**48 V radio-controlled tracked carrier**

**Who and why**
- A plant rental firm wants a low, flat carrier that hauls pallets, generators and tools over wet sites. Customers also mount their own equipment on it.
- Hirers will scrape it along walls, drive it over rubble and hose it down. Downtime costs us more than fuel or power.

**Use**
- Payload 500 kg, spread over the deck or standing on four feet.
- Turns on the spot on dry concrete and climbs a 15-degree ramp, both fully loaded.
- Speed between 2.5 and 4 km/h, so the operator can walk beside it.
- At least 90 mm clear under the belly on hard ground.
- Four hours' work per charge at a mean draw of 1,200 W, from a 48 V supply.

**Size and mass**
- Flat deck of at least 1,600 x 950 mm, no higher than 600 mm.
- Must fit our trailer bay: 2,050 mm long and 1,250 mm wide over everything.
- No more than 600 kg empty, the limit of our tail lift.

**Safety and environment**
- Outdoors all year, IP54.
- An emergency stop within reach at both front and rear, with contacts to IEC 60947-5-1.
- Loss of radio stops the machine and holds it on the ramp.

**Service**
- Two people change a track in our depot within two hours, with hand tools.

**Volume, cost and maker**
- 100 a year.
- Build cost below EUR 9,000.
- Built by a small welding and machining shop. There is no money for press tools or moulds, and two fitters do the assembly.

**Design reasoning**

**A deck wider than the gap between the tracks**

The deck must be at least 950 wide on a machine no wider than 1,250. If I set it between two 250 mm tracks, the width limit leaves 750. So the deck goes over the tracks: 1,100 x 1,800, its top at 510. Track tops stand at 385 and the deck frame's underside at 457, so the tracks run free.

Battery, drives and electrics hang in a narrow hull between the tracks, 450 inside. The battery sits low in the middle, the drives at the rear, the control box at the front. The deck is a weldment of its own on eight M12 bolts, so it lifts off for service.

**Turning on the spot sets the drive**

The machine's pieces add up to about 530 kg, so 1,030 kg loaded, or 10,100 N. A budget of 460 kg would put every torque below 7% too low. The sprocket's pitch radius is 126 mm and I allow 6% rolling resistance, which costs 38 N m a side.

- Ramp: 10,100 x sin 15° / 2 x 0.126 = 165 N m, about 203 with rolling.
- Turn: this depends on how long the track's footprint is. With five bottom rollers 240 apart, all carrying equally, the load sits on average 288 mm from the pivot. At a grip of 0.7 that takes 0.7 x 10,100 x 0.288 / 0.83 x 0.126 = 309 N m, or 347 with rolling.

So I raise the first and last rollers by 4 mm. On hard ground the machine turns on the middle three, the mean distance falls to 160 mm, and the torque falls to about 210 N m. On soft ground all five carry. The price is that the carrier can rock by 4 in 240, about one degree.

A 2 kW motor gives 9.5 N m at 2,000 rpm. Through a 30:1 worm at 0.78 efficiency that is 220 N m continuous and 440 peak. Speed is 2,000 / 30 x 11 teeth x 72 mm = 53 m/min, or 3.2 km/h.

I consider in-line gearmotors across the hull. Motor and brake are 295 long, so a pair takes 590 of the 750 available at the width limit. That leaves 80 a side for gearbox, bearing and coupling. A worm reducer turns the motor lengthways instead, gets the whole ratio in one stage, and is a catalogue unit, which the cost aim favours. I accept its losses. A spring-applied 12 N m brake on each motor holds the ramp: 12 x 30 = 360 N m before any help from worm friction.

**Where the track's pull goes**

At peak torque a track pulls 440 / 0.126 = 3.5 kN. In reverse that tension runs round the idler, whose lower run leaves at 25 degrees, so the idler sees 3.5 x (1 + 0.91) = 6.7 kN. The recoil spring must not give under that, or the track goes slack and jumps teeth. Its 17 mm wire and nine coils give 207 N/mm. Caged 36 mm short of its free length, it holds 7.5 kN. A trapped stone can push it 25 mm further, to 12.6 kN.

The cage matters for service. Spring, rod and fork move as one when the nuts at the bulkhead are turned, so nobody works against 7.5 kN. The slide goes 55 back for a track change and 30 forward for wear.

A sprocket straight on the reducer's output would hang 190 mm outside an aluminium case. I put a flanged bearing on the track frame's inner side plate instead, with its ring ending 16 mm from the sprocket's middle. A keyed 42CrMo4 shaft, 35 mm in the hubs and 40 in the bearing, joins the two. A tie and a stay brace that plate to the 10 mm plate that carries the reducer. The bearing's holes leave 1.5 mm all round its bolts on the plate side, so the shaft finds its own line before they are tightened.

**Frame**

Three 60 x 40 x 3 beams in S355 run right across, 67 above the guide teeth, and carry both track frames. If one beam takes a whole side, 5.05 kN at 188 mm from the hull wall gives 949 N m. On 6,720 mm³ that is 141 MPa.

The deck is 3 mm sheet on 50 x 30 x 2 tubes with ribs every 330. A foot with a quarter of the payload, at the edge over a rib, bends that rib with 1.23 kN x 0.276 m = 338 N m, or 89 MPa. The hull itself is 2 mm sheet, which keeps mass down. Its floor turns up at the front to ride over rubble, and a bumper stands ahead of the control box.

**What 100 a year allows**

Without press tools or moulds, the frame is laser-cut plate, folded sheet and sawn tube, welded in jigs. Rollers are different: twelve a machine makes 1,200 a year. Turned from solid, each starts as an 11 kg billet, so I cast them in ductile iron round a core, then turn and bore them from both ends. Idlers and sprockets are cast too. Rollers and idlers run on 6205 bearings behind lip seals, with hardened collars for the seals to run on. Tracks, reducers, motors and flange bearings are bought.

**Power, stops and cables**

A 51.2 V, 100 Ah lithium iron phosphate pack holds 5.1 kWh and weighs 42 kg. Lead-acid at about 35 Wh/kg would weigh 146 kg and use up the mass margin.

Both motors at their rating take 4.6 kW, about 90 A, behind a 130 A fuse. Current then passes an isolator and a contactor to two drivers in a gasketed steel box. Their heat leaves through an 8 mm aluminium plate on the box floor.

Two stop buttons in series, at the left front and right rear, cut the contactor's coil and the brake current. On loss of radio or a tripped driver, the mixing board lets both brakes fall. A welded ramp under each button stands 2 mm further out than the button, to fend off walls. The buttons' leads run inside the deck tubes to a plug on the box, which parts when the deck comes off. Motor cables run in clamps on the hull posts to glands in the box's rear wall.

**Assembly and service**

Weldments are painted first. Rollers go in, then the caged tensioners and idlers, then the reducers with their motors, shafts, bearings and sprockets. A straight driver reaches the reducer bolts through holes in the side plate. Battery, box and cables follow, then tracks, then the deck. A track change starts with the eight deck bolts and the tension nuts.

**Check against the brief**

- Payload: met at rest on the ribs, 89 MPa against 235, and on one beam, 141 against 355; weld fatigue has to be worked out before release. A foot on bare sheet between ribs, or on a corner beyond the last rib, is to be tested; until then, feet stand on ribs or spreader boards. A single point load is not allowed.
- Turn on the spot: shown only for a grip of 0.7 with the load centred, 210 N m against 220. At 0.98 it takes about 279. That is short-time duty only, and close to the 285 N m the worm gives from rest. The grip has to be measured, and a stronger motor chosen if it nears 0.98.
- Ramp: met for short climbs, 203 N m against 285 from rest. On long ones the 220 leaves 8%, and the 203 rests on a guessed rolling resistance, which must be measured. Holding with a load is to be tested.
- Speed: met, 3.2 km/h.
- Belly clearance: met, 102 mm under the reducers and 133 under the floor. Rocked back, the reducers keep 102 - 587 x 4 / 240 = 92, with tread wear still to be allowed for.
- Four hours: missed with an aged battery in frost. A new, warm one gives 5.12 / 1.2 = 4.3 h. If age and frost each leave 80%, 3.3 kWh remain, or 2.7 h. To give 4.8 kWh even then, the pack must hold 7.5, so 150 Ah. At the same width and height that is 200 mm more length, but the beams stand between the rollers' hangers and can each move by 35 at most. Beams, cables and battery bay have to be laid out anew before release, and the model doesn't have this. The pack's extra 21 kg would also bring the turn at a grip of 0.98 to 284 N m, which leaves the worm nothing to spare from rest.
- 48 V supply: met.
- Deck: met, 1,800 x 1,100 at 510.
- Customers' equipment: missed, as the deck has no fixing points. Threaded inserts at the ribs have to be added.
- Trailer bay: met, 1,834 x 1,122 over antenna and button guards.
- Mass: met on estimate, about 530 kg, to be weighed. The larger pack will bring it to about 550.
- IP54, and the box's temperature in summer: to be tested. Hosing is beyond IP54, so motors and brakes need ordering jet-proof.
- Emergency stops: met, one at each end, with contacts specified to IEC 60947-5-1. Stopping on radio loss is to be tested.
- Track change in two hours: to be tested.
- Volume: the processes suit 100 a year, but the two fitters' hours aren't worked out.
- Build cost: not costed; quotes must come first. The buyer has to say whether patterns for the castings may be paid for. Catalogue worm drives, bought tracks, cast wheels and a frame without dies serve the cost aim.

Two more margins are thin. With a stone in the track each idler bearing carries 6.3 kN, against a catalogue static rating of 7.8. The same stone pulls the sprocket with about 13 kN, and its overhang makes that 16 at the flange bearing, which is rated at about 18. Larger bearings or less recoil must be settled before release.

design.py (build123d, millimetres) builds the pieces and their assembly, and ends with product, the parts list, where each made piece names the folder of its shop programs. Its other words: bodies: what moves as one, the first standing still; joins: how the copies of a body hold; joints: a tree, each at 0 in the pose drawn; stops: copies that meet at the end of a range; couples: gears, screws, belts and cables; rolls: how it runs on the floor; springs: their two ends; cables: drawn only; order: each copy with the way it comes from, and how far; show: about six seconds of the product at work; along: threaded on before the wire is fixed; carries: the load of its use; yearly: how many are made in a year; spec: the ratings, loads, sizes and flows of such a product; drives: what moves each axis; tools: tool points with their payload; unit: two parts of one bought reducer or screw. Part 1 of 3:

FILE: design.py
"""48 V radio-controlled tracked carrier: a flat deck on a welded frame, two rubber tracks, two worm drives.

x runs across to the right, y forward from the drive end, z up from the floor."""
import math

from build123d import *


SIDES = {"left": -1, "right": 1}
ENDS = (-1, 1)
CLEAR = {3: 3.4, 4: 4.5, 5: 5.5, 6: 6.6, 8: 9, 10: 11, 12: 13.5}  # clearance holes by screw size
PITCH = {3: 0.5, 4: 0.7, 5: 0.8, 6: 1, 8: 1.25, 10: 1.5, 12: 1.75, 24: 3}
LEAD_IN = 0.5
EDGE_BREAK = 0.5  # of the cut edges that a hand meets

# Deck
DECK_W, DECK_L, DECK_TOP, DECK_T, DECK_CORNER = 1100, 1800, 510, 3, 10
DECK_LIP = 12  # the sheet stands this far proud of its frame
EDGE, EDGE_T, EDGE_WALL = 50, 30, 2  # depth, width and wall of the deck's tubes
EDGE_W, EDGE_L = DECK_W - 2 * DECK_LIP, DECK_L - 2 * DECK_LIP
DECK_UNDER = DECK_TOP - DECK_T - EDGE
RIB_L, RIB_Y = EDGE_W - 2 * EDGE_T, [330 * k for k in range(-2, 3)]
BOLTED_RIBS = [y for y in RIB_Y if y]
PAD, PAD_T, LUG, LUG_T, LUG_HOLE = 40, 12, 50, 8, 16  # the wide hole takes up the scatter of two weldments
STOP_INSET, STOP_HOLE, STOP_ACCESS = 100, 22.5, 36  # a stop button in the deck's edge at the left front and the right rear corner
STOP_FRONT_X, STOP_REAR_Y = STOP_INSET - EDGE_W / 2, STOP_INSET - EDGE_L / 2
GUARD_L, GUARD_TIP, GUARD_OUT, GUARD_LAP, GUARD_T = 140, 50, 34, 20, 5  # a ramp under each button fends off walls and posts

# Hull
RAIL_W, RAIL_H, RAIL_WALL, RAIL_L, RAIL_X = 60, 90, 2, 1630, 217
RAIL_UNDER = DECK_UNDER - RAIL_H
DECK_BOLTS = [(s * (RAIL_X + (RAIL_W + LUG) / 2), y - math.copysign((EDGE_T + PAD) / 2, y)) for s in SIDES.values() for y in BOLTED_RIBS]
HULL_X, FLOOR_TOP = 225, 135  # inner faces of the side walls
PLATE_T, PLATE_REAR, PLATE_FRONT, PLATE_LOW, PLATE_RAMP = 10, -818, -545, 110, 45
WALL_T, FLOOR_T, FLOOR_BEND_R = 2, 2, 2.5
FLOOR_W, FLOOR_REAR = 2 * (HULL_X + PLATE_T), -580
LOWER, LOWER_Y, LOWER_Z, MEMBER_WALL, PANEL_SETBACK = 30, -793, 133, 2, 8
TAIL_W, TAIL_END = 164, LOWER_Y + LOWER / 2  # the floor's tail between the reducers
NOSE_Y, NOSE_L, NOSE_ANGLE = 700, 200, 30
BUMPER_Y, BUMPER_Z = 850, 310  # nose and bumper stand ahead of the control box and the isolator's key
DRAIN_D, FLOOR_DRAINS = 16, [(x, y) for x in (-190, 190) for y in (-480, -220, 140, 560)]
BEAM_W, BEAM_H, BEAM_WALL, BEAM_Y = 60, 40, 3, (-340, -100, 380)  # cross beams, 67 above the guide teeth
BEAM_TOP = FLOOR_TOP + BEAM_H
POST, POST_WALL, POST_L = 40, 2, RAIL_UNDER - BEAM_TOP
TIE_Y, STAY_W = -590, 90  # tie and stay hold the plate that carries the sprocket's bearing
UPPER_W, UPPER_H, UPPER_Y = 50, 25, -785

# Rubber track 250 x 72 x 49: heights are from the steel cord, inward and outward; the guide teeth's is from the band's inner face
TRACK_X, TRACK_W, LINKS, LINK_PITCH = 415, 250, 49, 72
BAND_IN, BAND_OUT, LUG_TOP, GUIDE_H = 12, 8, 28, 28
GUIDE_ROOT, GUIDE_TIP = (12, 41), (20, 28.5)  # 24 and 82, 40 and 57 across
WINDOW_W, WINDOW_L = 24, 34

# Running gear
DRIVE_Y, DRIVE_Z = -715, 205
TEETH, TOOTH_T, TOOTH_ROOT, TOOTH_TIP, TOOTH_H = 11, 20, 29, 13, 22
PITCH_R = round(TEETH * LINK_PITCH / (2 * math.pi))
SPROCKET_R = PITCH_R - BAND_IN
SPROCKET_HUB_D, SPROCKET_HUB = 70, (-15, 45)  # the hub's faces from the track's middle
SPROCKET_HOLES, SPROCKET_HOLE_D, SPROCKET_HOLE_R = 6, 50, 73
ROLLER_R, ROLLER_HALF, ROLLER_TREAD, ROLLER_WAIST = 60, 63, 45, (27, 31)  # tread's inner edge; waist's radius and half length
ROLLER_COUNT, ROLLER_PITCH, ROLLER_MID = 5, 240, 20
ROLLER_Y = [ROLLER_MID + ROLLER_PITCH * (k - ROLLER_COUNT // 2) for k in range(ROLLER_COUNT)]
ROLLER_SINK = 1  # into the rubber
ROLLER_CORD_R = ROLLER_R - ROLLER_SINK + BAND_IN
ROLLER_Z = LUG_TOP + ROLLER_CORD_R
ROLLER_RISE = 4  # of the first and the last roller: on hard ground it turns on the middle three
BOTTOM_ROLLERS = [(y, ROLLER_Z + ROLLER_RISE * (y in (ROLLER_Y[0], ROLLER_Y[-1]))) for y in ROLLER_Y]
TOP_ROLLER_Y = -100
IDLER_Y, IDLER_Z, IDLER_R = 641, 230, 115
IDLER_HUB_R, IDLER_WEB, IDLER_RIM = 36, 10, 12
IDLER_GRIP_R, IDLER_GRIP_L = 34, 30  # turned true to the bearing seats
BEARING_BORE, BEARING_D, BEARING_W, BEARING_AT = 25, 52, 15, 35  # 6205, from the wheel's middle
SEAL_BORE, SEAL_W, SEAL_AT, HUB_HALF, HUB_BORE, END_PLAY = 32, 7, 51, 59, 44, 0.1
HOUSING_D, AXLE_D = BEARING_D - 0.02, BEARING_BORE - 0.01  # 52 N7 grips the ring that turns; the ring that stands slides on 25 g6
COVER_D, COVER_T, COVER_GAP = 62, 2, 1  # the collar's dirt flange
AXLE_L, AXLE_SHOULDER, END_THREAD, END_DRILL = 139, 32, 26, 32
DRAFT, CAST_R = 1.5, 4  # of the sand castings

# Track frames
SIDE_GAP, SIDE_T, SIDE_REAR, SIDE_LOW, SIDE_TOP, SIDE_HIGH = 140, 5, -560, 160, 230, 285
HANGER_TOP, HANGER_TIP, HANGER_DROP = 110, 52, 28  # the side plates reach down to each roller
SPANNER_Y, SPANNER_Z = (10, 125), 215  # the side plates are low beside the tension nuts
BEARING_PAD, SHAFT_WAY, SOCKET_WAY = 156, 60, 24
WEB_T, BEAM_COVER_L, IDLER_COVER_REAR, IDLER_COVER_Z = 2.5, 380, 330, 280
GUSSET, GUSSET_TOE = 100, 12
BEAM_L = 2 * (TRACK_X + SIDE_T) + SIDE_GAP
TIE_L = TRACK_X - SIDE_GAP / 2 - SIDE_T - HULL_X - PLATE_T
TIE_X, STAY_TOP = HULL_X + PLATE_T + TIE_L / 2, DRIVE_Z + BEARING_PAD / 2

# Tensioner: the spring is caged on the rod, and the nut at the bulkhead moves rod, spring and idler as one
TENSION, RECOIL = (-55, 30), 25  # back to change the track, forward to take up wear; what the spring gives to a trapped stone
FORK_W, FORK_H, FORK_T, FORK_BACK_T, FORK_REACH, FORK_PRONG = 135, 70, 5, 16, 195, 14
FORK_Y = IDLER_Y - FORK_REACH
FORK_PLAY, BUSH_PLAY = 0.5, 1.5  # a side: collars to the fork's legs, which spring; bush flanges to the side plates, for welding and paint
SLOT_W, BUSH_D, BUSH_FLANGE, BUSH_FLANGE_T = 30, 29.4, 50, 6
BUSH_L = (SIDE_GAP - AXLE_L) / 2 + SIDE_T + BUSH_PLAY
IDLER_BACK = IDLER_Y + TENSION[0]
HORN_ROOT, HORN_TIP = IDLER_BACK - IDLER_R, IDLER_BACK + IDLER_R - 6  # the side plates' horns stay inside the idler's rim when it is drawn right back
HORN_GAP, FLANGE_SHORT = (36, 100), 22  # web and cover flank the idler as the horns' flanges: their gap at root and tip
ROD_D, ROD_L, ROD_HOLE, NUT_H, THIN_NUT_H, NYLOC_H, ROD_WASHER_T = 24, 490, 25, 21.5, 12, 28.7, 4
SPRING_WIRE, SPRING_D, SPRING_COILS, SPRING_FREE, SPRING_FITTED = 17, 94, 9, 286, 250
SEAT_D, SEAT_T, SEAT_SPIGOT, SEAT_L = 90, 8, 58, 20
SPRING_FRONT = FORK_Y - SEAT_T
SPRING_REAR = SPRING_FRONT - SPRING_FITTED
ROD_TIP = IDLER_Y - IDLER_R - RECOIL - 6
BULKHEAD_Y, BULKHEAD_T, BULKHEAD_TOP, BULKHEAD_CREST = 66, 12, 268, 40  # its top lies 38 under the guide teeth; the track is set to 15 of sag

# Worm reducer, size 090: 35 H7 hollow shaft, 110 spigot, 8 x M10 on 130
CASE_HALF, CASE_FACE, CASE_TOP, CENTRES, RATIO = 67, 103, 135, 90, 30
REDUCER_X, WORM_Z = HULL_X - CASE_HALF, DRIVE_Z + CENTRES
SPIGOT_D, HOLLOW_HALF, CASE_PCD, CASE_SCREWS, CASE_THREAD = 110, 70, 130, 8, 18
FOOT_X, FOOT_W, FOOT_L, FOOT_Z = 50, 18, 44, (-70, 102)
CAP_D, CAP_T, CAP_BOSS, CAP_EAR = 62, 7, 76, 29.5
FINS, FIN_PITCH, FIN_T = 7, 9, 3
INPUT_Y, WORM_D, WHEEL_D = 129.5, 40, 138
WHEEL_BEARING_AT, WORM_BEARING_AT = 28, 72

# Brushless motor, 130 frame: 110 spigot, 4 x M8 on 145, 24 shaft
MOTOR_FLANGE, MOTOR_FLANGE_T, MOTOR_SPIGOT, MOTOR_PCD = 130, 12, 110, 145
MOTOR_D, MOTOR_L, BRAKE_L, MOTOR_SHAFT, MOTOR_SHAFT_L = 120, 220, 75, 24, 50
ROTOR_D, STACK_AT, STACK_L, TERMINAL_AT, TERMINAL_Z = 70, 55, 110, 175, 76
MOTOR_Y = DRIVE_Y + INPUT_Y
MOTOR_KEY = (8, 7, 40)  # DIN 6885 A

# Drive shaft, from its inner end
SHAFT_D, JOURNAL_D, SHAFT_SHORT = 35, 40, 2  # its ends stop short of the hubs' faces
SHAFT_X = REDUCER_X - HOLLOW_HALF + SHAFT_SHORT
SHAFT_STEPS = (2 * HOLLOW_HALF - SHAFT_SHORT, TRACK_X + SPROCKET_HUB[0] - SHAFT_X)
SHAFT_L = TRACK_X + SPROCKET_HUB[1] - SHAFT_SHORT - SHAFT_X
KEY_W, KEY_H, KEY_SEAT, KEYWAY_TOP = 10, 8, 5, 20.8  # DIN 6885 A: 10 N9 in the shaft, 10 JS9 and 38.3 across the bore
KEYS = ((69, 90), (SHAFT_STEPS[1] + 29, 50))  # middle and length: reducer, sprocket
END_WASHER_D, END_WASHER_T = 50, 10
UNIT_SIDE, UNIT_BOLTS, UNIT_T, UNIT_RING_D, UNIT_RING_L, SET_SCREW_AT = 130, 101.5, 14, 53, 49.2, 41  # flanged bearing unit for a 40 shaft
UNIT_FLOAT = 15  # its holes in the side plate: the shaft places the unit, 2.5 each way, before its bolts are tightened

# Battery
BATTERY_W, BATTERY_L, BATTERY_H, BATTERY_Y = 280, 400, 280, 140
TRAY_T, TRAY_R, TRAY_LIP, TRAY_L, MAT_T = 1.5, 2, 50, 409, 3
BATTERY_Z = FLOOR_TOP + TRAY_T + MAT_T
CUSHION_L, CUSHION_T, CUSHION_SQUEEZE, CUSHION_X = 40, 8, 2.5, 112  # foam under the straps takes up the scatter of the battery's height
STRAP_W, STRAP_T, STRAP_R, STRAP_SPAN, STRAP_FEET, STRAP_BOLT_X = 30, 3, 6, 286, 370, 170
STRAP_H = BATTERY_Z + BATTERY_H + CUSHION_T - CUSHION_SQUEEZE + STRAP_T - FLOOR_TOP
STRAP_Y = (BATTERY_Y - 110, BATTERY_Y + 90)
STRAP_BOLTS = [(s * STRAP_BOLT_X, y) for y in STRAP_Y for s in ENDS]
POLE_X, POLE_Y, POLE_H, CHARGE_PORT = 30, 145, 16, (100, 235)

# Control box, from the middle of its underside
BOX, BOX_H, BOX_T, BOX_R, BOX_Y, BOX_Z = 360, 170, 1.5, 2, 640, 240
GLAND_WALL_T, RIM_T, RIM_W, GASKET_T, LID_T = 5, 6, 20, 3, 2
SLEEVE_D, SLEEVE_H, BONDED_T = 8, 2, 1  # sleeves in the closed-cell gasket stop its squeeze at a third; bonded seals shut the screws' holes
SHELL_L = BOX - 2 * GLAND_WALL_T
LID_AT = (-170, -57, 57, 170)
LID_SCREWS = [(x, y) for x in LID_AT for y in LID_AT if LID_AT[-1] in (abs(x), abs(y))]
MOUNT_AT, MOUNT_D, MOUNT_H, MOUNT_STUD, BEARER_W, BEARER_T = 140, 30, 20, 20, 32, 8
MOUNTS = [(x * MOUNT_AT, y * MOUNT_AT) for y in ENDS for x in ENDS]
BASE, BASE_T, FOOT_T = 310, 8, 4  # the aluminium plate that carries and cools the gear; the gear's feet
BASE_TOP = BOX_T + BASE_T
LOOM_X, LOOM_Z = 158, {"motor": 115, "hall": 83, "brake": 58}
GLANDS = {  # M x 1.5: places on the rear wall
    25: [(s * LOOM_X, LOOM_Z["motor"]) for s in ENDS],
    20: [(s * POLE_X, 135) for s in ENDS],
    12: [(s * LOOM_X, LOOM_Z[k]) for k in ("hall", "brake") for s in ENDS] + [(90, 145)],
}
VENT_AT, GLAND_PITCH = (-90, 145), 1.5
PANEL_Z, STOP_LEAD_X, STOP_SOCKET_D, ISOLATOR_HOLE, ISOLATOR_SCREWS = 120, -90, 16, 26, 54
GEAR = {  # body's width, length and height; its M4 holes; its places on the plate
    "driver": ((90, 150, 42), [(x, y) for x in (-35, 35) for y in (-81, 81)], [(-108, -35), (108, -35)]),
    "contactor": ((56, 56, 55), [(0, -34), (0, 34)], [(28, 20)]),
    "fuse": ((34, 96, 28), [(0, -54), (0, 54)], [(-POLE_X, -75)]),
    "minus": ((34, 34, 28), [(0, -23), (0, 23)], [(POLE_X, -108)]),
    "converter": ((64, 58, 32), [(-38, 0), (38, 0)], [(100, 95)]),
    "receiver": ((28, 44, 15), [(0, -28), (0, 28)], [(-5, 110)]),
    "control fuse": ((18, 36, 22), [(0, -24), (0, 24)], [(36, 100)]),
}
GEAR_SCREWS = [(x + u, y + v) for _, holes, places in GEAR.values() for x, y in places for u, v in holes]
STUD_H = 12
BOARD_W, BOARD_L, BOARD_T, BOARD_AT, SPACER_H = 110, 66, 1.6, (-92, 95), 10
PLUG_H = 9  # the leads end in their plugs, this far above the board
BOARD_HOLES = [(x * (BOARD_W / 2 - 5), y * (BOARD_L / 2 - 5)) for x in ENDS for y in ENDS]
PLUGS = {  # middle of each header on the board
    "supply": (36, -25), "stop": (18, -25), "contactor": (0, -25), "right brake": (-18, -25), "left brake": (-36, -25),
    "receiver": (30, 27), "right driver": (0, 27), "left driver": (-30, 27),
}
CLAMP_L, CLAMP_PAD_T, CLAMP_Z, CLAMP_SCREWS = 20, 8, (275, 372), (337, 284)  # cable clamps on the posts: heights of their ends and screws
CLAMP_T = HULL_X - POST - CLAMP_PAD_T - LOOM_X

ANTENNA_W, ANTENNA_D, ANTENNA_H, ANTENNA_SCREWS = 32, 24, 46, 22
COUPLER_X, CHARGE_X, CHARGE_Z, CHARGE_SCREWS = 90, 247, 200, 20  # the charge plug stands 20 clear of the track
BRACKET_H, BRACKET_X, CHARGE_Y = 44, HULL_X + UPPER_W / 2, PLATE_REAR - UPPER_H
CHARGE_WAY, GROMMET_D, GROMMET_BORE = (-220, 330), 20, 14  # the way of charge and antenna leads through the side wall
HOLDER_X, HOLDER_Y, HOLDER_STEM, HOLDER_EYE, HOLDER_BORE = 250, -460, 8, 12, 14  # they keep both leads off the track
RIVET_NUT_D, RIVET_NUT_L, RIVET_NUT_THREAD = 6, 11, 6  # M4
LOW = (Align.CENTER, Align.CENTER, Align.MIN)
HIGH = (Align.CENTER, Align.CENTER, Align.MAX)


# ---------------------------------------------------------------- Layout of the track

TRACK_WHEELS = [(DRIVE_Y, DRIVE_Z, PITCH_R), *[(y, z, ROLLER_CORD_R) for y, z in BOTTOM_ROLLERS if y != ROLLER_MID], (IDLER_Y, IDLER_Z, IDLER_R + BAND_IN)]


def polar(r, degrees, about=(0, 0)):
    return about[0] + r * math.cos(math.radians(degrees)), about[1] + r * math.sin(math.radians(degrees))


def track_wraps():
    """For each corner wheel: centre, cord radius, the angle where the track runs on, the angle of wrap, and the straight after it."""
    leave, straights = [], []
    for (y0, z0, r0), (y1, z1, r1) in zip(TRACK_WHEELS, TRACK_WHEELS[1:] + TRACK_WHEELS[:1]):
        span = math.hypot(y1 - y0, z1 - z0)
        leave.append(math.degrees(math.atan2(z1 - z0, y1 - y0) - math.acos((r0 - r1) / span)))
        straights.append(math.sqrt(span ** 2 - (r0 - r1) ** 2))
    return [((y, z), r, leave[k - 1], (leave[k] - leave[k - 1]) % 360, straights[k]) for k, (y, z, r) in enumerate(TRACK_WHEELS)]


WRAPS = track_wraps()
TRACK_L = sum(r * math.radians(wrap) + straight for _, r, _, wrap, straight in WRAPS)
TOP_RUN = WRAPS[0][2]  # the outward direction of the return run; a sprocket tooth stands there
TOP_ROLLER_Z = DRIVE_Z + (PITCH_R - ROLLER_CORD_R - (TOP_ROLLER_Y - DRIVE_Y) * polar(1, TOP_RUN)[0]) / polar(1, TOP_RUN)[1]
ROLLERS = [*BOTTOM_ROLLERS, (TOP_ROLLER_Y, TOP_ROLLER_Z)]


def track_place(links):
    """The place so many links along the cord: x across, z outward."""
    s = links * TRACK_L / LINKS
    for centre, r, start, wrap, straight in WRAPS:
        arc = r * math.radians(wrap)
        if s <= arc + straight:
            angle = start + math.degrees(min(s, arc) / r)
            point = polar(max(s - arc, 0), angle + 90, polar(r, angle, centre))
            return Location(Plane((0, *point), (1, 0, 0), (0, *polar(1, angle))))
        s -= arc + straight


# ---------------------------------------------------------------- Sketches that several pieces use

def outline(corners):
    """A polygon of (u, v) or (u, v, radius) corners."""
    with BuildSketch(mode=Mode.PRIVATE) as shape:
        with BuildLine():
            Polyline(*[c[:2] for c in corners], close=True)
        make_face()
        for u, v, radius in (c for c in corners if len(c) == 3):
            fillet(shape.vertices().sort_by_distance((u, v, 0))[0], radius)
    face = shape.face()
    return face if face.normal_at().Z > 0 else -face


def lathe_section(corners):
    """Half a section of (radius, z) corners, to revolve about z."""
    return Plane.XZ * outline(corners)


def both_ends(half):
    """The corners of a section that is alike on both sides of z = 0."""
    return half + [(c[0], -c[1], *c[2:]) for c in reversed(half)]


def mirrored(half):
    """The corners of the other half of an outline that is alike on both sides of u = 0."""
    return [(-c[0], *c[1:]) for c in reversed(half)]


def tube_section(width, height, wall):
    with BuildSketch(mode=Mode.PRIVATE) as section:
        RectangleRounded(width, height, 2 * wall)
        RectangleRounded(width - 2 * wall, height - 2 * wall, wall, mode=Mode.SUBTRACT)
    return section.sketch


def channel_section(width, height, thickness, radius):
    """A folded U, by its outside sizes, standing on v = 0."""
    out, inside = width / 2, width / 2 - thickness
    return outline([(-out, height), (-out, 0, radius + thickness), (out, 0, radius + thickness), (out, height),
                    (inside, height), (inside, thickness, radius), (-inside, thickness, radius), (-inside, height)])


def rim(plate):
    """The edges of a flat plate's outline, on both its faces."""
    faces = plate.faces().sort_by(Axis.Z)
    return [*faces[0].outer_wire().edges(), *faces[-1].outer_wire().edges()]


def make_tube(width, height, wall, length):
    with BuildPart() as tube:
        extrude(tube_section(width, height, wall), length / 2, both=True)
    return tube.part


def make_ring(bore, outside, length):
    with BuildPart() as ring:
        Cylinder(outside / 2, length, align=LOW)
        Hole(bore / 2)
    return ring.part


# ---------------------------------------------------------------- Deck

def make_deck_sheet():
    with BuildPart() as sheet:
        with BuildSketch():
            RectangleRounded(DECK_W, DECK_L, DECK_CORNER)
        extrude(amount=DECK_T)
        chamfer(rim(sheet), EDGE_BREAK)
    return sheet.part


def make_edge_tube(length, outer=(), inner=()):
    """Mitred at both ends; its outer face looks to -x. outer, inner: the holes in these walls, as (diameter, y, z)."""
    with BuildPart() as tube:
        extrude(tube_section(EDGE_T, EDGE, EDGE_WALL), length / 2, both=True)
        for end in ENDS:
            split(bisect_by=Plane((-EDGE_T / 2, 0, end * length / 2), z_dir=(-1, 0, -end)))
        for way, holes in zip(ENDS, (outer, inner)):
            for d, y, z in holes:
                with Locations(Plane((way * EDGE_T / 2, y, z), z_dir=(way, 0, 0))):
                    Hole(d / 2, 2 * EDGE_WALL)
    return tube.part


# IEC 60947-5-1, 22 mm: each button's nut is reached through the inner wall, and their leads run inside the tubes
RIGHT_TUBE_HOLES = [(STOP_HOLE, 0, STOP_REAR_Y)], [(STOP_ACCESS, 0, STOP_REAR_Y)]
FRONT_TUBE_HOLES = [(STOP_HOLE, 0, STOP_FRONT_X)], [(STOP_ACCESS, 0, STOP_FRONT_X), (GROMMET_D, 0, STOP_LEAD_X)]
REAR_TUBE_HOLES = [(RIVET_NUT_D, end * ANTENNA_SCREWS / 2, 0) for end in ENDS], []


def make_deck_side_tube():
    return make_edge_tube(EDGE_L)


def make_deck_right_tube():
    return make_edge_tube(EDGE_L, *RIGHT_TUBE_HOLES)


def make_deck_front_tube():
    return make_edge_tube(EDGE_W, *FRONT_TUBE_HOLES)


def make_deck_rear_tube():
    return make_edge_tube(EDGE_W, *REAR_TUBE_HOLES)


def make_button_guard():
    """The deck tube's outer face lies on y = 0."""
    half = [(GUARD_L / 2, -GUARD_LAP), (GUARD_L / 2, 0, 5), (GUARD_TIP / 2, GUARD_OUT, 20)]
    with BuildPart() as guard:
        extrude(outline(half + mirrored(half)), GUARD_T)
    return guard.part


def make_deck_rib():
    return make_tube(EDGE_T, EDGE, EDGE_WALL, RIB_L)


def make_deck_pad():
    with BuildPart() as pad:
        Box(PAD, PAD, PAD_T, align=LOW)
        Hole(6)  # M12
    return pad.part


# ---------------------------------------------------------------- Hull

def make_rail():
    return make_tube(RAIL_W, RAIL_H, RAIL_WALL, RAIL_L)


def make_rail_lug():
    with BuildPart() as lug:
        extrude(outline([(-LUG / 2, -LUG / 2), (LUG / 2, -LUG / 2, 12), (LUG / 2, LUG / 2, 12), (-LUG / 2, LUG / 2)]), LUG_T)
        Hole(LUG_HOLE / 2)
    return lug.part


def make_cross_beam():
    return make_tube(BEAM_W, BEAM_H, BEAM_WALL, BEAM_L)


def make_post():
    with BuildPart() as post:
        extrude(tube_section(POST, POST, POST_WALL), POST_L)
    return post.part


def make_clamp_pad():
    """Its y is the z of the carrier."""
    with BuildPart() as pad:
        with Locations((0, CLAMP_Z[0])):
            Box(CLAMP_L, RAIL_UNDER - CLAMP_Z[0], CLAMP_PAD_T, align=(Align.CENTER, Align.MIN, Align.MIN))
        with Locations(*[(0, z) for z in CLAMP_SCREWS]):
            Hole(2.5)  # M5
    return pad.part


def clamp_half_sketch():
    """Its grooves lie on x = 0; its y is the z of the carrier."""
    with BuildSketch(mode=Mode.PRIVATE) as half:
        with Locations((0, CLAMP_Z[0])):
            Rectangle(CLAMP_T, CLAMP_Z[1] - CLAMP_Z[0], align=(Align.MIN, Align.MIN))
        for kind, z in LOOM_Z.items():
            with Locations((0, BOX_Z + z)):
                Circle(CABLE_D[25 if kind == "motor" else 12] / 2, mode=Mode.SUBTRACT)
    return half.sketch


def make_clamp_half():
    """A pair of them carries one drive's cables past a post; the glands take their pull."""
    with BuildPart() as half:
        extrude(clamp_half_sketch(), CLAMP_L)
        with Locations(*[Plane((CLAMP_T, z, CLAMP_L / 2), z_dir=(1, 0, 0)) for z in CLAMP_SCREWS]):
            Hole(CLEAR[5] / 2)
    return half.part


def make_bearing_stay():
    with BuildPart() as stay:
        Box(TIE_L, STAY_W, WEB_T, align=LOW)
        with Locations((HOLDER_X - TIE_X, 0)):
            Hole(HOLDER_STEM / 2)
    return stay.part


def make_tie():
    return make_tube(POST, POST, POST_WALL, TIE_L)


def make_upper_cross_member():
    return make_tube(UPPER_W, UPPER_H, MEMBER_WALL, 2 * HULL_X)


def make_lower_cross_member():
    return make_tube(LOWER, LOWER, MEMBER_WALL, TAIL_W)


def make_bumper():
    return make_tube(POST, POST, POST_WALL, 2 * HULL_X)


PANEL_H = RAIL_UNDER - UPPER_H - LOWER_Z - LOWER / 2


def make_rear_panel():
    """Closes the hull between the reducers."""
    with BuildPart() as panel:
        Box(TAIL_W, PANEL_H, WALL_T, align=(Align.CENTER, Align.MIN, Align.MIN))
    return panel.part


PLATE_BORE = SPIGOT_D + 0.3  # takes the reducer's 110 spigot after welding
CASE_HOLES = [polar(CASE_PCD / 2, 360 * (k + 0.5) / CASE_SCREWS) for k in range(CASE_SCREWS)]


def make_reducer_plate():
    """Drawn in the y and z of the carrier."""
    with BuildPart() as plate:
        extrude(outline([(PLATE_REAR, PLATE_LOW, 8), (FLOOR_REAR - PLATE_RAMP - 10, PLATE_LOW, 20), (FLOOR_REAR - 10, FLOOR_TOP, 20),
                         (PLATE_FRONT, FLOOR_TOP), (PLATE_FRONT, RAIL_UNDER), (PLATE_REAR, RAIL_UNDER)]), PLATE_T)
        chamfer(rim(plate), EDGE_BREAK)
        with Locations((DRIVE_Y, DRIVE_Z)):
            Hole(PLATE_BORE / 2)
            with Locations(*CASE_HOLES):
                Hole(CLEAR[10] / 2)
    return plate.part


NOSE_TIP = polar(NOSE_L, NOSE_ANGLE, (NOSE_Y, FLOOR_TOP))


def beam_notch(y, edge):
    """The corners of a notch that seats a plate, whose lower edge lies at this height, on a cross beam."""
    return [(y - BEAM_W / 2, edge), (y - BEAM_W / 2, BEAM_TOP, BEAM_WALL), (y + BEAM_W / 2, BEAM_TOP, BEAM_WALL), (y + BEAM_W / 2, edge)]


def make_side_wall():
    """Drawn in the y and z of the carrier."""
    notches = [corner for y in BEAM_Y for corner in beam_notch(y, FLOOR_TOP)]
    with BuildPart() as wall:
        extrude(outline([(PLATE_FRONT, FLOOR_TOP), *notches, (NOSE_Y, FLOOR_TOP, FLOOR_BEND_R), NOSE_TIP,
                         (NOSE_TIP[0], RAIL_UNDER, 25), (PLATE_FRONT, RAIL_UNDER)]), WALL_T)
        chamfer([edge for edge in rim(wall) if edge.center().Y > NOSE_TIP[1] and edge.center().X > PLATE_FRONT + WALL_T], EDGE_BREAK)  # front and top
        with Locations(CHARGE_WAY):
            Hole(GROMMET_D / 2)
        with Locations((HOLDER_Y, CHARGE_WAY[1])):
            Hole(HOLDER_STEM / 2)
    return wall.part


def make_floor():
    """Drawn in the x and y of the carrier, its underside on z = 0."""
    knee = (NOSE_Y + FLOOR_T * math.tan(math.radians(NOSE_ANGLE / 2)), 0)
    tip = polar(NOSE_L, NOSE_ANGLE, (NOSE_Y, FLOOR_T))
    side = outline([(FLOOR_REAR, 0), (*knee, FLOOR_BEND_R + FLOOR_T), polar(FLOOR_T, NOSE_ANGLE - 90, tip), tip,
                    (NOSE_Y, FLOOR_T, FLOOR_BEND_R), (FLOOR_REAR, FLOOR_T)])
    with BuildPart() as floor:
        extrude(Plane.YZ * side, FLOOR_W / 2, both=True)
        with Locations((0, (FLOOR_REAR + TAIL_END) / 2)):
            Box(TAIL_W, FLOOR_REAR - TAIL_END, FLOOR_T, align=LOW)
        cut_faces = [*floor.faces().filter_by(Axis.X), *floor.faces().filter_by(Axis.Y).sort_by(Axis.Y)[1:], floor.faces().sort_by(Axis.Y)[-1]]  # all but the tail's end
        chamfer([edge for face in cut_faces for edge in face.edges() if edge.length > 2 * FLOOR_T], EDGE_BREAK)
        with Locations(*[Plane((x, y, 0), z_dir=(0, 0, -1)) for x, y in FLOOR_DRAINS]):
            CounterSinkHole(DRAIN_D / 2, DRAIN_D / 2 + EDGE_BREAK, 2 * FLOOR_T, 90)
        with Locations(*STRAP_BOLTS):
            Hole(CLEAR[8] / 2)
    return floor.part


def make_box_bearer():
    with BuildPart() as bearer:
        Box(2 * HULL_X, BEARER_W, BEARER_T, align=LOW)
        with GridLocations(2 * MOUNT_AT, 0, 2, 1):
            Hole(4)  # M8 for the rubber mounts
    return bearer.part


BRACKET_HOLES = [(CHARGE_X - BRACKET_X + end * CHARGE_SCREWS / 2, -UPPER_H / 2, 0) for end in ENDS]


def make_charge_bracket():
    """An upright stub of tube; its edge stands between the charge plug and the track."""
    with BuildPart() as bracket:
        extrude(tube_section(UPPER_W, UPPER_H, MEMBER_WALL), BRACKET_H / 2, both=True)
        with Locations(*[Plane(hole, z_dir=(0, -1, 0)) for hole in BRACKET_HOLES]):
            Hole(RIVET_NUT_D / 2, 2 * MEMBER_WALL)
    return bracket.part


# ---------------------------------------------------------------- Track frames

def hanger(y, z, edge, way):
    """The corners of a tongue that reaches from a plate's edge past a roller's axle, down (way -1) or up (1)."""
    tip = z + way * HANGER_DROP
    return [(y + way * HANGER_TOP / 2, edge, 12), (y + way * HANGER_TIP / 2, tip, 26), (y - way * HANGER_TIP / 2, tip, 26), (y - way * HANGER_TOP / 2, edge, 12)]


def side_plate_sketch(tail):
    """Drawn in the y and z of the carrier: a hanger for each roller, a notch for each cross beam, and the horn with the idler's slot."""
    under = sorted([*[hanger(y, z, SIDE_LOW, -1) for y, z in BOTTOM_ROLLERS], *[beam_notch(y, SIDE_LOW) for y in BEAM_Y]])
    horn = [(HORN_TIP - 24, SIDE_LOW, 15), (HORN_TIP, IDLER_Z - 20, 60), (HORN_TIP, IDLER_Z + 20, 60), (HORN_TIP - 15, SIDE_HIGH, 10)]
    with BuildSketch(mode=Mode.PRIVATE) as plate:
        add(outline([*[corner for corners in under for corner in corners], *horn, (IDLER_COVER_REAR - 10, SIDE_HIGH, 40),
                     (SPANNER_Y[1], SPANNER_Z, 40), (SPANNER_Y[0], SPANNER_Z, 20), (SPANNER_Y[0] - 30, SIDE_TOP, 20),
                     *hanger(*ROLLERS[-1], SIDE_TOP, 1), *tail]))
        with Locations(*ROLLERS):
            Circle(CLEAR[12] / 2, mode=Mode.SUBTRACT)
        with Locations((IDLER_Y + sum(TENSION) / 2, IDLER_Z)):
            SlotOverall(TENSION[1] - TENSION[0] + BUSH_D, SLOT_W, mode=Mode.SUBTRACT)  # its ends stop the slide
    return plate.sketch


def make_outer_side_plate():
    with BuildPart() as plate:
        extrude(side_plate_sketch([(SIDE_REAR, SIDE_TOP, 10), (SIDE_REAR, SIDE_LOW, 10)]), SIDE_T)
        slot = [edge for face in plate.faces().filter_by(Axis.Z) for edge in face.inner_wires().sort_by(Axis.X)[-1].edges()]
        chamfer(rim(plate) + slot, EDGE_BREAK)
    return plate.part


UNIT_HOLES = [(u * UNIT_BOLTS / 2, v * UNIT_BOLTS / 2) for u in ENDS for v in ENDS]


def make_inner_side_plate():
    half = BEARING_PAD / 2
    tail = [(SIDE_REAR, SIDE_TOP, 40), (DRIVE_Y + half, DRIVE_Z + half, 40), (DRIVE_Y - half, DRIVE_Z + half, 25),
            (DRIVE_Y - half, DRIVE_Z - half, 25), (DRIVE_Y + half, DRIVE_Z - half, 40), (SIDE_REAR, SIDE_LOW, 40)]
    with BuildPart() as plate:
        extrude(side_plate_sketch(tail), SIDE_T)
        with Locations((DRIVE_Y, DRIVE_Z)):
            Hole(SHAFT_WAY / 2)
            with Locations(*UNIT_HOLES):
                Hole(UNIT_FLOAT / 2)
            with Locations(*CASE_HOLES):
                Hole(SOCKET_WAY / 2)  # a straight driver reaches the reducer's bolts through these
    return plate.part


WEB_REAR, WEB_DRAIN, WEB_DRAIN_Y = SIDE_REAR + 10, (80, 110), (-460, -220, 135, 280)


def horn_flanges(rear):
    """A strip between the side plates, along the y of the carrier; it forks round the idler and the guide teeth."""
    tip = HORN_TIP - FLANGE_SHORT
    half = [(SIDE_GAP / 2, rear), (SIDE_GAP / 2, tip), (HORN_GAP[1] / 2, tip, 5), (HORN_GAP[0] / 2, IDLER_BACK, 40), (HORN_GAP[0] / 2, HORN_ROOT, 15)]
    return outline(half + mirrored(half))


def make_beam_web():
    with BuildPart() as web:
        extrude(horn_flanges(WEB_REAR), WEB_T)
        with BuildSketch(), Locations(*[(0, y) for y in WEB_DRAIN_Y]):
            RectangleRounded(*WEB_DRAIN, 20)
        extrude(amount=WEB_T, mode=Mode.SUBTRACT)
    return web.part


def make_idler_cover():
    """With the web it makes a channel of each horn, and holds the gap in which the fork slides."""
    with BuildPart() as cover:
        extrude(horn_flanges(IDLER_COVER_REAR), WEB_T)
    return cover.part


def make_beam_gusset():
    """Stands on the front cross beam and stays the inner side plate."""
    with BuildPart() as gusset:
        extrude(outline([(0, 0), (GUSSET, 0), (GUSSET, GUSSET_TOE, 5), (GUSSET_TOE, GUSSET, 5), (0, GUSSET)]), SIDE_T)
    return gusset.part


def make_beam_cover():
    with BuildPart() as cover:
        Box(SIDE_GAP, BEAM_COVER_L, WEB_T, align=LOW)
    return cover.part


def make_spring_bulkhead():
    """Drawn about the tension rod."""
    half = [(SIDE_GAP / 2, BEAM_TOP + WEB_T - IDLER_Z), (SIDE_GAP / 2, 0, 10), (BULKHEAD_CREST / 2, BULKHEAD_TOP - IDLER_Z, 25)]
    with BuildPart() as bulkhead:
        extrude(outline(half + mirrored(half)), BULKHEAD_T)
        Hole(ROD_HOLE / 2)
    return bulkhead.part


# ---------------------------------------------------------------- Rollers and idlers

WHEEL_BORE = [(HUB_BORE / 2, BEARING_AT - END_PLAY), (HOUSING_D / 2, BEARING_AT - END_PLAY),  # one bore for bearing and seal
              (HOUSING_D / 2, HUB_HALF - 2 * LEAD_IN), (HOUSING_D / 2 + LEAD_IN, HUB_HALF)]
RECESS_R, TREAD_CHAMFER = 48, 2


def make_roller():
    """A spool that straddles the guide teeth."""
    with BuildPart() as roller:
        revolve(lathe_section(both_ends(WHEEL_BORE + [
            (RECESS_R, HUB_HALF), (RECESS_R, ROLLER_HALF), (ROLLER_R - TREAD_CHAMFER, ROLLER_HALF),
            (ROLLER_R, ROLLER_HALF - TREAD_CHAMFER), (ROLLER_R, ROLLER_TREAD), (*ROLLER_WAIST, CAST_R)])))
    return roller.part


def drafted(height):
    return height * math.tan(math.radians(DRAFT))


IDLER_SKIN = [(IDLER_HUB_R + drafted(HUB_HALF - IDLER_WEB / 2), IDLER_WEB / 2, 2 * CAST_R),
              (IDLER_R - IDLER_RIM - CAST_R, IDLER_WEB / 2, CAST_R), (IDLER_R - IDLER_RIM, TOOTH_T / 2, CAST_R)]


IDLER_GRIP = [(IDLER_GRIP_R - 2 * LEAD_IN, HUB_HALF), (IDLER_GRIP_R, HUB_HALF - 2 * LEAD_IN), (IDLER_GRIP_R, HUB_HALF - IDLER_GRIP_L),
              (IDLER_HUB_R + drafted(IDLER_GRIP_L), HUB_HALF - IDLER_GRIP_L)]


def make_idler():
    """Its rim runs between the guide teeth."""
    with BuildPart() as idler:
        revolve(lathe_section(both_ends(WHEEL_BORE + [
            *IDLER_GRIP, *IDLER_SKIN, (IDLER_R - TREAD_CHAMFER, TOOTH_T / 2), (IDLER_R, TOOTH_T / 2 - TREAD_CHAMFER)])))
    return idler.part


def tapped_ends(length):
    """Places of the M12 holes in both ends of a shaft that lies about z = 0."""
    return [Plane((0, 0, end * length / 2), z_dir=(0, 0, end)) for end in ENDS]


TAP_CHAMFER = 13
END_HOLE = [(0, 0), (TAP_CHAMFER / 2, 0), (6, 6 - TAP_CHAMFER / 2), (6, -END_THREAD), (5.1, -END_THREAD), (5.1, -END_DRILL), (0, -END_DRILL - 1.9)]


def make_end_hole():
    with BuildPart(mode=Mode.PRIVATE) as hole:
        revolve(lathe_section(END_HOLE))
    return hole.part


AXLE_END = [(AXLE_D / 2 - 2 * LEAD_IN, AXLE_L / 2), (AXLE_D / 2, AXLE_L / 2 - 2 * LEAD_IN), (AXLE_D / 2, BEARING_AT), (AXLE_SHOULDER / 2, BEARING_AT)]


def make_axle():
    hole = make_end_hole()
    with BuildPart() as axle:
        revolve(lathe_section(both_ends([(0, AXLE_L / 2), *AXLE_END])))
        with Locations(*tapped_ends(AXLE_L)):
            add(hole, mode=Mode.SUBTRACT)
    return axle.part


COLLAR_AT, COLLAR_BORE, COLLAR_FACE, COLLAR_R = BEARING_AT + BEARING_W, BEARING_BORE + 0.1, 40, 1.2
ROLLER_COLLAR_L, IDLER_COLLAR_L = SIDE_GAP / 2 - COLLAR_AT, FORK_W / 2 - FORK_T - COLLAR_AT - FORK_PLAY
COVER_AT = HUB_HALF + COVER_GAP - COLLAR_AT


def collar_section(length, boss=()):
    """The seal's land, hardened and ground, then the dirt flange."""
    bore, land = COLLAR_BORE / 2, SEAL_BORE / 2
    return [(bore + LEAD_IN, 0), (land - LEAD_IN, 0), (land, 2 * LEAD_IN), (land, COVER_AT, COLLAR_R), (COVER_D / 2, COVER_AT), (COVER_D / 2, COVER_AT + COVER_T),
            *boss, (bore, length), (bore, LEAD_IN)]


ROLLER_COLLAR = collar_section(ROLLER_COLLAR_L, [(COLLAR_FACE / 2, COVER_AT + COVER_T, COLLAR_R), (COLLAR_FACE / 2, ROLLER_COLLAR_L - 2 * LEAD_IN),
                                                 (COLLAR_FACE / 2 - 2 * LEAD_IN, ROLLER_COLLAR_L)])
IDLER_COLLAR = collar_section(IDLER_COLLAR_L)


def make_roller_collar():
    """The seal's land and the roller's end cover. Its chamfer spreads the hangers, which spring by what the welding scatters."""
    with BuildPart() as collar:
        revolve(lathe_section(ROLLER_COLLAR))
    return collar.part


def make_idler_collar():
    with BuildPart() as collar:
        revolve(lathe_section(IDLER_COLLAR))
    return collar.part


# ---------------------------------------------------------------- Tensioner

FORK_NOTCH, FORK_CORNER = BEARING_BORE + 0.6, 8
FORK_NOTCH_AT = FORK_REACH + (FORK_NOTCH - BEARING_BORE) / 2  # the axle lies on the notch's floor


def make_fork_leg():
    """Its notch pushes on the idler's axle."""
    length, half = FORK_REACH + FORK_PRONG, FORK_H / 2
    with BuildPart() as leg:
        with BuildSketch():
            add(outline([(0, -half), (length, -half, FORK_CORNER), (length, half, FORK_CORNER), (0, half)]))
            with Locations((FORK_NOTCH_AT + FORK_PRONG, 0)):
                SlotCenterToCenter(2 * FORK_PRONG, FORK_NOTCH, mode=Mode.SUBTRACT)
        extrude(amount=FORK_T)
    return leg.part


def make_fork_back():
    with BuildPart() as back:
        Box(FORK_W - 2 * FORK_T, FORK_H, FORK_BACK_T, align=LOW)
        Hole(ROD_HOLE / 2)
    return back.part


SLIDE_BUSH = [(CLEAR[12] / 2, 0), (BUSH_D / 2 - LEAD_IN, 0), (BUSH_D / 2, LEAD_IN), (BUSH_D / 2, BUSH_L),
              (BUSH_FLANGE / 2 - EDGE_BREAK, BUSH_L), (BUSH_FLANGE / 2, BUSH_L + EDGE_BREAK), (BUSH_FLANGE / 2, BUSH_L + BUSH_FLANGE_T - EDGE_BREAK),
              (BUSH_FLANGE / 2 - EDGE_BREAK, BUSH_L + BUSH_FLANGE_T), (CLEAR[12] / 2, BUSH_L + BUSH_FLANGE_T)]
SPRING_SEAT = [(ROD_HOLE / 2, 0), (SEAT_D / 2, 0), (SEAT_D / 2, SEAT_T), (SEAT_SPIGOT / 2, SEAT_T),
               (SEAT_SPIGOT / 2, SEAT_L - 2), (SEAT_SPIGOT / 2 - 2, SEAT_L), (ROD_HOLE / 2, SEAT_L)]


def make_slide_bush():
    with BuildPart() as bush:
        revolve(lathe_section(SLIDE_BUSH))
    return bush.part


def make_spring_seat():
    with BuildPart() as seat:
        revolve(lathe_section(SPRING_SEAT))
    return seat.part


def make_recoil_spring():
    return make_ring(SPRING_D - 2 * SPRING_WIRE, SPRING_D, SPRING_FITTED)  # the room that its coils take up


# ---------------------------------------------------------------- Sprocket and drive shaft

def sprocket_sketch():
    """The toothed disc, a tooth on +x."""
    foot = math.sqrt(SPROCKET_R ** 2 - (TOOTH_ROOT / 2) ** 2)
    tip = SPROCKET_R + TOOTH_H
    tooth = outline([(foot - 5, 0), (foot, -TOOTH_ROOT / 2), (tip, -TOOTH_TIP / 2, CAST_R), (tip, TOOTH_TIP / 2, CAST_R), (foot, TOOTH_ROOT / 2)])
    with BuildSketch(mode=Mode.PRIVATE) as disc:
        Circle(SPROCKET_R)
        with PolarLocations(0, TEETH):
            add(tooth)
        fillet([v for v in disc.vertices() if abs(Vector(v).length - SPROCKET_R) < 0.01], CAST_R)
        with PolarLocations(SPROCKET_HOLE_R, SPROCKET_HOLES, 180):
            Circle(SPROCKET_HOLE_D / 2, mode=Mode.SUBTRACT)
    return disc.sketch


def sprocket_hub_section(faces):
    """The cast hub between two faces, with its draft and fillets."""
    r, half = SPROCKET_HUB_D / 2, TOOTH_T / 2
    return [(0, faces[0]), (r - drafted(-faces[0] - half), faces[0]), (r, -half, CAST_R), (r + 2 * CAST_R, -half),
            (r + 2 * CAST_R, half), (r, half, CAST_R), (r - drafted(faces[1] - half), faces[1]), (0, faces[1])]


SPROCKET_BORE = SHAFT_D + 0.02  # 35 H7


def make_sprocket():
    with BuildPart() as sprocket:
        extrude(sprocket_sketch(), TOOTH_T / 2, both=True)
        revolve(lathe_section(sprocket_hub_section(SPROCKET_HUB)))
        Hole(SPROCKET_BORE / 2)
        chamfer([e for e in sprocket.edges().filter_by(GeomType.CIRCLE) if abs(e.radius - SPROCKET_BORE / 2) < 0.01], 2 * LEAD_IN)
        Box(KEYWAY_TOP, KEY_W, 2 * SPROCKET_HUB[1], align=(Align.MIN, Align.CENTER, Align.CENTER), mode=Mode.SUBTRACT)
    return sprocket.part


SHAFT_SECTION = [(SHAFT_D / 2 - 2 * LEAD_IN, 0), (SHAFT_D / 2, 2 * LEAD_IN), (SHAFT_D / 2, SHAFT_STEPS[0]),  # 35 h6 in the hollow shaft
                 (JOURNAL_D / 2 - LEAD_IN, SHAFT_STEPS[0]), (JOURNAL_D / 2, SHAFT_STEPS[0] + LEAD_IN),
                 (JOURNAL_D / 2, SHAFT_STEPS[1] - LEAD_IN), (JOURNAL_D / 2 - LEAD_IN, SHAFT_STEPS[1]),
                 (SHAFT_D / 2, SHAFT_STEPS[1]), (SHAFT_D / 2, SHAFT_L - 2 * LEAD_IN), (SHAFT_D / 2 - 2 * LEAD_IN, SHAFT_L)]
KEY_FLOOR = SHAFT_D / 2 - KEY_SEAT


def make_drive_shaft():
    hole = make_end_hole()
    with BuildPart() as shaft:
        revolve(lathe_section([(0, 0), *SHAFT_SECTION, (0, SHAFT_L)]))
        with BuildSketch(Plane.YZ.offset(KEY_FLOOR)):
            for middle, length in KEYS:
                with Locations((0, middle)):
                    SlotOverall(length, KEY_W, rotation=90)
        extrude(amount=KEY_H, mode=Mode.SUBTRACT)
        with Locations((0, 0, SHAFT_L / 2)), Locations(*tapped_ends(SHAFT_L)):
            add(hole, mode=Mode.SUBTRACT)
    return shaft.part


def make_end_washer():
    return make_ring(CLEAR[12], END_WASHER_D, END_WASHER_T)


# ---------------------------------------------------------------- Battery tray and control box

def make_battery_tray():
    with BuildPart() as tray:
        extrude(Plane.YZ * channel_section(TRAY_L, TRAY_LIP, TRAY_T, TRAY_R), BATTERY_W / 2, both=True)
    return tray.part


def make_battery_mat():
    with BuildPart() as mat:
        Box(BATTERY_W, BATTERY_L, MAT_T, align=LOW)
    return mat.part


def make_strap_cushion():
    with BuildPart() as cushion:
        Box(CUSHION_L, STRAP_W, CUSHION_T, align=LOW)
    return cushion.part


def make_battery_strap():
    inside, outside, bend = STRAP_SPAN / 2, STRAP_SPAN / 2 + STRAP_T, STRAP_R + STRAP_T
    half = [(inside, STRAP_H - STRAP_T, STRAP_R), (inside, 0, bend), (STRAP_FEET / 2, 0), (STRAP_FEET / 2, STRAP_T),
            (outside, STRAP_T, STRAP_R), (outside, STRAP_H, bend)]
    with BuildPart() as strap:
        extrude(Plane.XZ * outline(half + mirrored(half)), STRAP_W / 2, both=True)
        with GridLocations(2 * STRAP_BOLT_X, 0, 2, 1):
            Hole(CLEAR[8] / 2)
    return strap.part


def make_box_shell():
    with BuildPart() as shell:
        extrude(Plane.XZ * channel_section(BOX, BOX_H, BOX_T, BOX_R), SHELL_L / 2, both=True)
        with Locations(*MOUNTS):
            Hole(CLEAR[8] / 2)
    return shell.part


def box_end_sketch():
    return outline([(-BOX / 2, 0, BOX_R + BOX_T), (BOX / 2, 0, BOX_R + BOX_T), (BOX / 2, BOX_H), (-BOX / 2, BOX_H)])


def make_gland_wall():
    with BuildPart() as wall:
        extrude(box_end_sketch(), GLAND_WALL_T)
        for thread, places in GLANDS.items():
            with Locations(*places):
                Hole(thread / 2)
        with Locations(VENT_AT):
            Hole(6)  # M12 x 1.5
    return wall.part


def make_switch_panel():
    with BuildPart() as panel:
        extrude(box_end_sketch(), GLAND_WALL_T)
        with Locations((STOP_LEAD_X, PANEL_Z)):
            Hole(STOP_SOCKET_D / 2)  # M16 x 1.5
        with Locations((0, PANEL_Z)):
            Hole(ISOLATOR_HOLE / 2)
            with GridLocations(ISOLATOR_SCREWS, 0, 2, 1):
                Hole(CLEAR[5] / 2)
    return panel.part


def make_lid_layer(thickness, hole, opening):
    with BuildPart() as layer:
        with BuildSketch():
            RectangleRounded(BOX, BOX, 3)
            if opening:
                RectangleRounded(BOX - 2 * RIM_W, BOX - 2 * RIM_W, 6, mode=Mode.SUBTRACT)
        extrude(amount=thickness)
        with Locations(*LID_SCREWS):
            Hole(hole / 2)
    return layer.part


def make_box_rim():
    return make_lid_layer(RIM_T, 5, True)  # M5


def make_lid_gasket():
    return make_lid_layer(GASKET_T, SLEEVE_D, True)


def make_box_lid():
    return make_lid_layer(LID_T, CLEAR[5], False)


SPACERS = [(BOARD_AT[0] + x, BOARD_AT[1] + y) for x, y in BOARD_HOLES]


def make_gear_plate():
    with BuildPart() as plate:
        with BuildSketch():
            RectangleRounded(BASE, BASE, 8)
        extrude(amount=BASE_T)
        with Locations(*MOUNTS):
            Hole(CLEAR[8] / 2)
        with Locations(*GEAR_SCREWS):
            Hole(2)  # M4
        with Locations(*SPACERS):
            Hole(1.5)  # M3
    return plate.part

def make_mixing_board():
    with BuildPart() as board:
        with BuildSketch():
            RectangleRounded(BOARD_W, BOARD_L, 3)
        extrude(amount=BOARD_T)
        with Locations(*BOARD_HOLES):
            Hole(1.6)
    return board.part


# ---------------------------------------------------------------- Bought: track

def make_link():
    """What stands on the band at each steel core: two tread blocks, notched toward the centre line, and two guide teeth."""
    def block(z, inner, outer, half, notch):
        return Pos(0, 0, z) * outline([(inner, -half), (outer, -half), (outer, half), (inner + 16, half), (inner + 16, notch), (inner, notch)])

    def tooth(z, across, half):
        return Pos(0, 0, z) * outline([(across[0], -half), (across[1], -half), (across[1], half), (across[0], half)])

    with BuildPart(mode=Mode.PRIVATE) as link:
        loft([block(1, 14, TRACK_W / 2 - 2, 31, 13), block(LUG_TOP, 20, TRACK_W / 2 - 22, 22, 5)], ruled=True)
        loft([tooth(1 - BAND_IN, GUIDE_ROOT, 16), tooth(-BAND_IN - GUIDE_H, GUIDE_TIP, 7)], ruled=True)
        mirror(about=Plane.YZ)
    return link.part


def make_track():
    """Drawn in the y and z of the carrier."""
    # Rubber, steel cores and cords are one solid
    half, link = TRACK_W / 2, make_link()
    section = outline([(-half, BAND_OUT), (-half, -5), (-half + 35, -BAND_IN), (half - 35, -BAND_IN), (half, -5), (half, BAND_OUT)])
    with BuildPart() as track:
        with BuildLine(Plane.YZ) as cord:
            for centre, r, start, wrap, straight in WRAPS:
                CenterArc(centre, r, start, wrap)
                PolarLine(polar(r, start + wrap, centre), straight, start + wrap + 90)
        path = Wire(cord.edges())
        sweep(Plane(path @ 0, (1, 0, 0), Vector(1, 0, 0).cross(Vector(0, *polar(1, TOP_RUN)))) * section, path)
        with Locations(*[track_place(k) for k in range(LINKS)]):
            Box(WINDOW_W, WINDOW_L, 4 * BAND_IN, mode=Mode.SUBTRACT)
        with Locations(*[track_place(k + 0.5) for k in range(LINKS)]):
            add(link)
        split(bisect_by=Plane.XY)  # the floor presses the blocks flat
    return track.part


# ---------------------------------------------------------------- Bought: worm reducer, about its output axis (x), the motor toward +y

WORM_PLANE = Plane((0, 0, CENTRES), (1, 0, 0), (0, 1, 0))
MOTOR_HOLES = [polar(MOTOR_PCD / 2, 45 + 90 * k) for k in range(4)]
CAP_EARS = [(u * CAP_EAR, v * CAP_EAR) for u in ENDS for v in ENDS]


def make_reducer_case():
    skin = CASE_FACE - 4
    with BuildPart() as case:
        with BuildSketch(Plane.YZ):  # oil room round wheel and worm
            Circle(88)
            with Locations((0, 62)):
                RectangleRounded(180, 128, 12)
        extrude(amount=FOOT_X, both=True)
        for x in (-FOOT_X - 12, FOOT_X - 12):  # the two side frames
            with BuildSketch(Plane.YZ.offset(x)), Locations((0, (CASE_TOP - CASE_FACE) / 2)):
                RectangleRounded(2 * skin, CASE_TOP + CASE_FACE - 8, 8)
            extrude(amount=24)
        with Locations(*[(x * FOOT_X, -skin + 1, 16) for x in ENDS]):  # a flute down each frame
            Box(7, 6, 120, mode=Mode.SUBTRACT)
        for k in range(FINS):
            with BuildSketch(Plane.YZ.offset((k - FINS // 2) * FIN_PITCH - FIN_T / 2)), Locations((0, -43)):
                RectangleRounded(2 * skin, 2 * skin - 86, 14)
            extrude(amount=FIN_T)
        feet = [Plane((x * FOOT_X, -CASE_FACE, z), (1, 0, 0), (0, -1, 0)) for x in ENDS for z in FOOT_Z]
        feet += [Plane((x * FOOT_X, y * FOOT_Z[0], z), (1, 0, 0), (0, 0, z)) for x in ENDS for y in ENDS for z in (-CASE_FACE, CASE_TOP)]
        with Locations(*feet):
            Box(FOOT_W, FOOT_L, 8, align=HIGH)
            with Locations((0, 1)):
                Hole(5.5, 14)
            with Locations((0, -14), (0, 15)):
                Box(10, 8, 4, align=HIGH, mode=Mode.SUBTRACT)
        with Locations(Plane.YZ):
            Cylinder(80, 2 * CASE_HALF)
            Cylinder(SPIGOT_D / 2, 2 * HOLLOW_HALF)
        with BuildSketch(WORM_PLANE.offset(-CASE_FACE)):
            Circle(CAP_BOSS / 2)
            with Locations(*CAP_EARS):
                Circle(6.5)
        extrude(amount=CASE_FACE + INPUT_Y)
        with BuildSketch(WORM_PLANE.offset(INPUT_Y)):
            RectangleRounded(MOTOR_FLANGE, MOTOR_FLANGE, 12)
        extrude(amount=-16)
        with Locations(Plane.YZ):
            Cylinder(78, 2 * WHEEL_BEARING_AT - 2, mode=Mode.SUBTRACT)
            Cylinder(47.5, 2 * (WHEEL_BEARING_AT + 18), mode=Mode.SUBTRACT)  # 6012
            Hole(42.5)
        with Locations(WORM_PLANE):
            Hole(CAP_D / 2)
        with Locations(WORM_PLANE.offset(INPUT_Y)):
            Hole(MOTOR_SPIGOT / 2, 5)
            with Locations(*MOTOR_HOLES):
                Hole(4, 17)  # M8
        with Locations(*[Plane((x, -CASE_FACE, CENTRES + z), z_dir=(0, -1, 0)) for x, z in CAP_EARS]):
            Hole(3, 14)  # M6
        with Locations(*[Plane((x * CASE_HALF, y, z), z_dir=(x, 0, 0)) for x in ENDS for y, z in CASE_HOLES]):
            Hole(5, CASE_THREAD)  # M10
    return case.part


def make_reducer_cap():
    with BuildPart() as cap:
        revolve(lathe_section([(0, 0), (CAP_D / 2, 0, 1), (CAP_D / 2, CAP_T), (CAP_D / 2 - 3, CAP_T), (CAP_D / 2 - 3, 3), (0, 3)]))
    return cap.part


def make_worm():
    """Along z, with its bearings' cones and a keyed bore for the motor."""
    # One right-hand start, drawn plain
    end, cone, rib = INPUT_Y - 6, WORM_BEARING_AT + 18, WORM_BEARING_AT - END_PLAY
    with BuildPart() as worm:
        revolve(lathe_section(both_ends([(0, cone), (23, cone), (23, rib), (25, rib), (25, rib - 6), (16, rib - 10), (16, 40), (WORM_D / 2, 35)])))
        with Locations((0, 0, cone)):
            Cylinder(20, end - cone, align=LOW)
        with Locations((0, 0, end)):
            Hole(MOTOR_SHAFT / 2, MOTOR_SHAFT_L)
            Box(15.3, MOTOR_KEY[0], MOTOR_SHAFT_L, align=(Align.MIN, Align.CENTER, Align.MAX), mode=Mode.SUBTRACT)
    return worm.part


def make_worm_wheel():
    """On the hollow shaft, along z, with its bearings' inner rings."""
    # Thirty bronze teeth on an iron hub, drawn plain and as one solid
    inner = WHEEL_BEARING_AT + 18
    with BuildPart() as wheel:
        revolve(lathe_section(both_ends([(SHAFT_D / 2, HOLLOW_HALF), (30, HOLLOW_HALF), (30, inner), (36, inner), (36, 10),
                                         (WHEEL_D / 2 - 14, 10), (WHEEL_D / 2 - 14, 16), (WHEEL_D / 2, 16)])))
        Box(KEYWAY_TOP, KEY_W, 2 * HOLLOW_HALF, align=(Align.MIN, Align.CENTER, Align.CENTER), mode=Mode.SUBTRACT)
    return wheel.part


def make_lip_seal(bore, outside, width, lip=0):
    """lip: how far the free lips reach into their shaft."""
    with BuildPart() as seal:
        revolve(lathe_section([(bore / 2 - lip, 1), (bore / 2 + 0.5, 0), (bore / 2 + 2, 0), (bore / 2 + 2, width - 2), (outside / 2 - 2, width - 2),
                               (outside / 2 - 2, 0), (outside / 2, 0), (outside / 2, width), (bore / 2 - lip, width)]))
    return seal.part
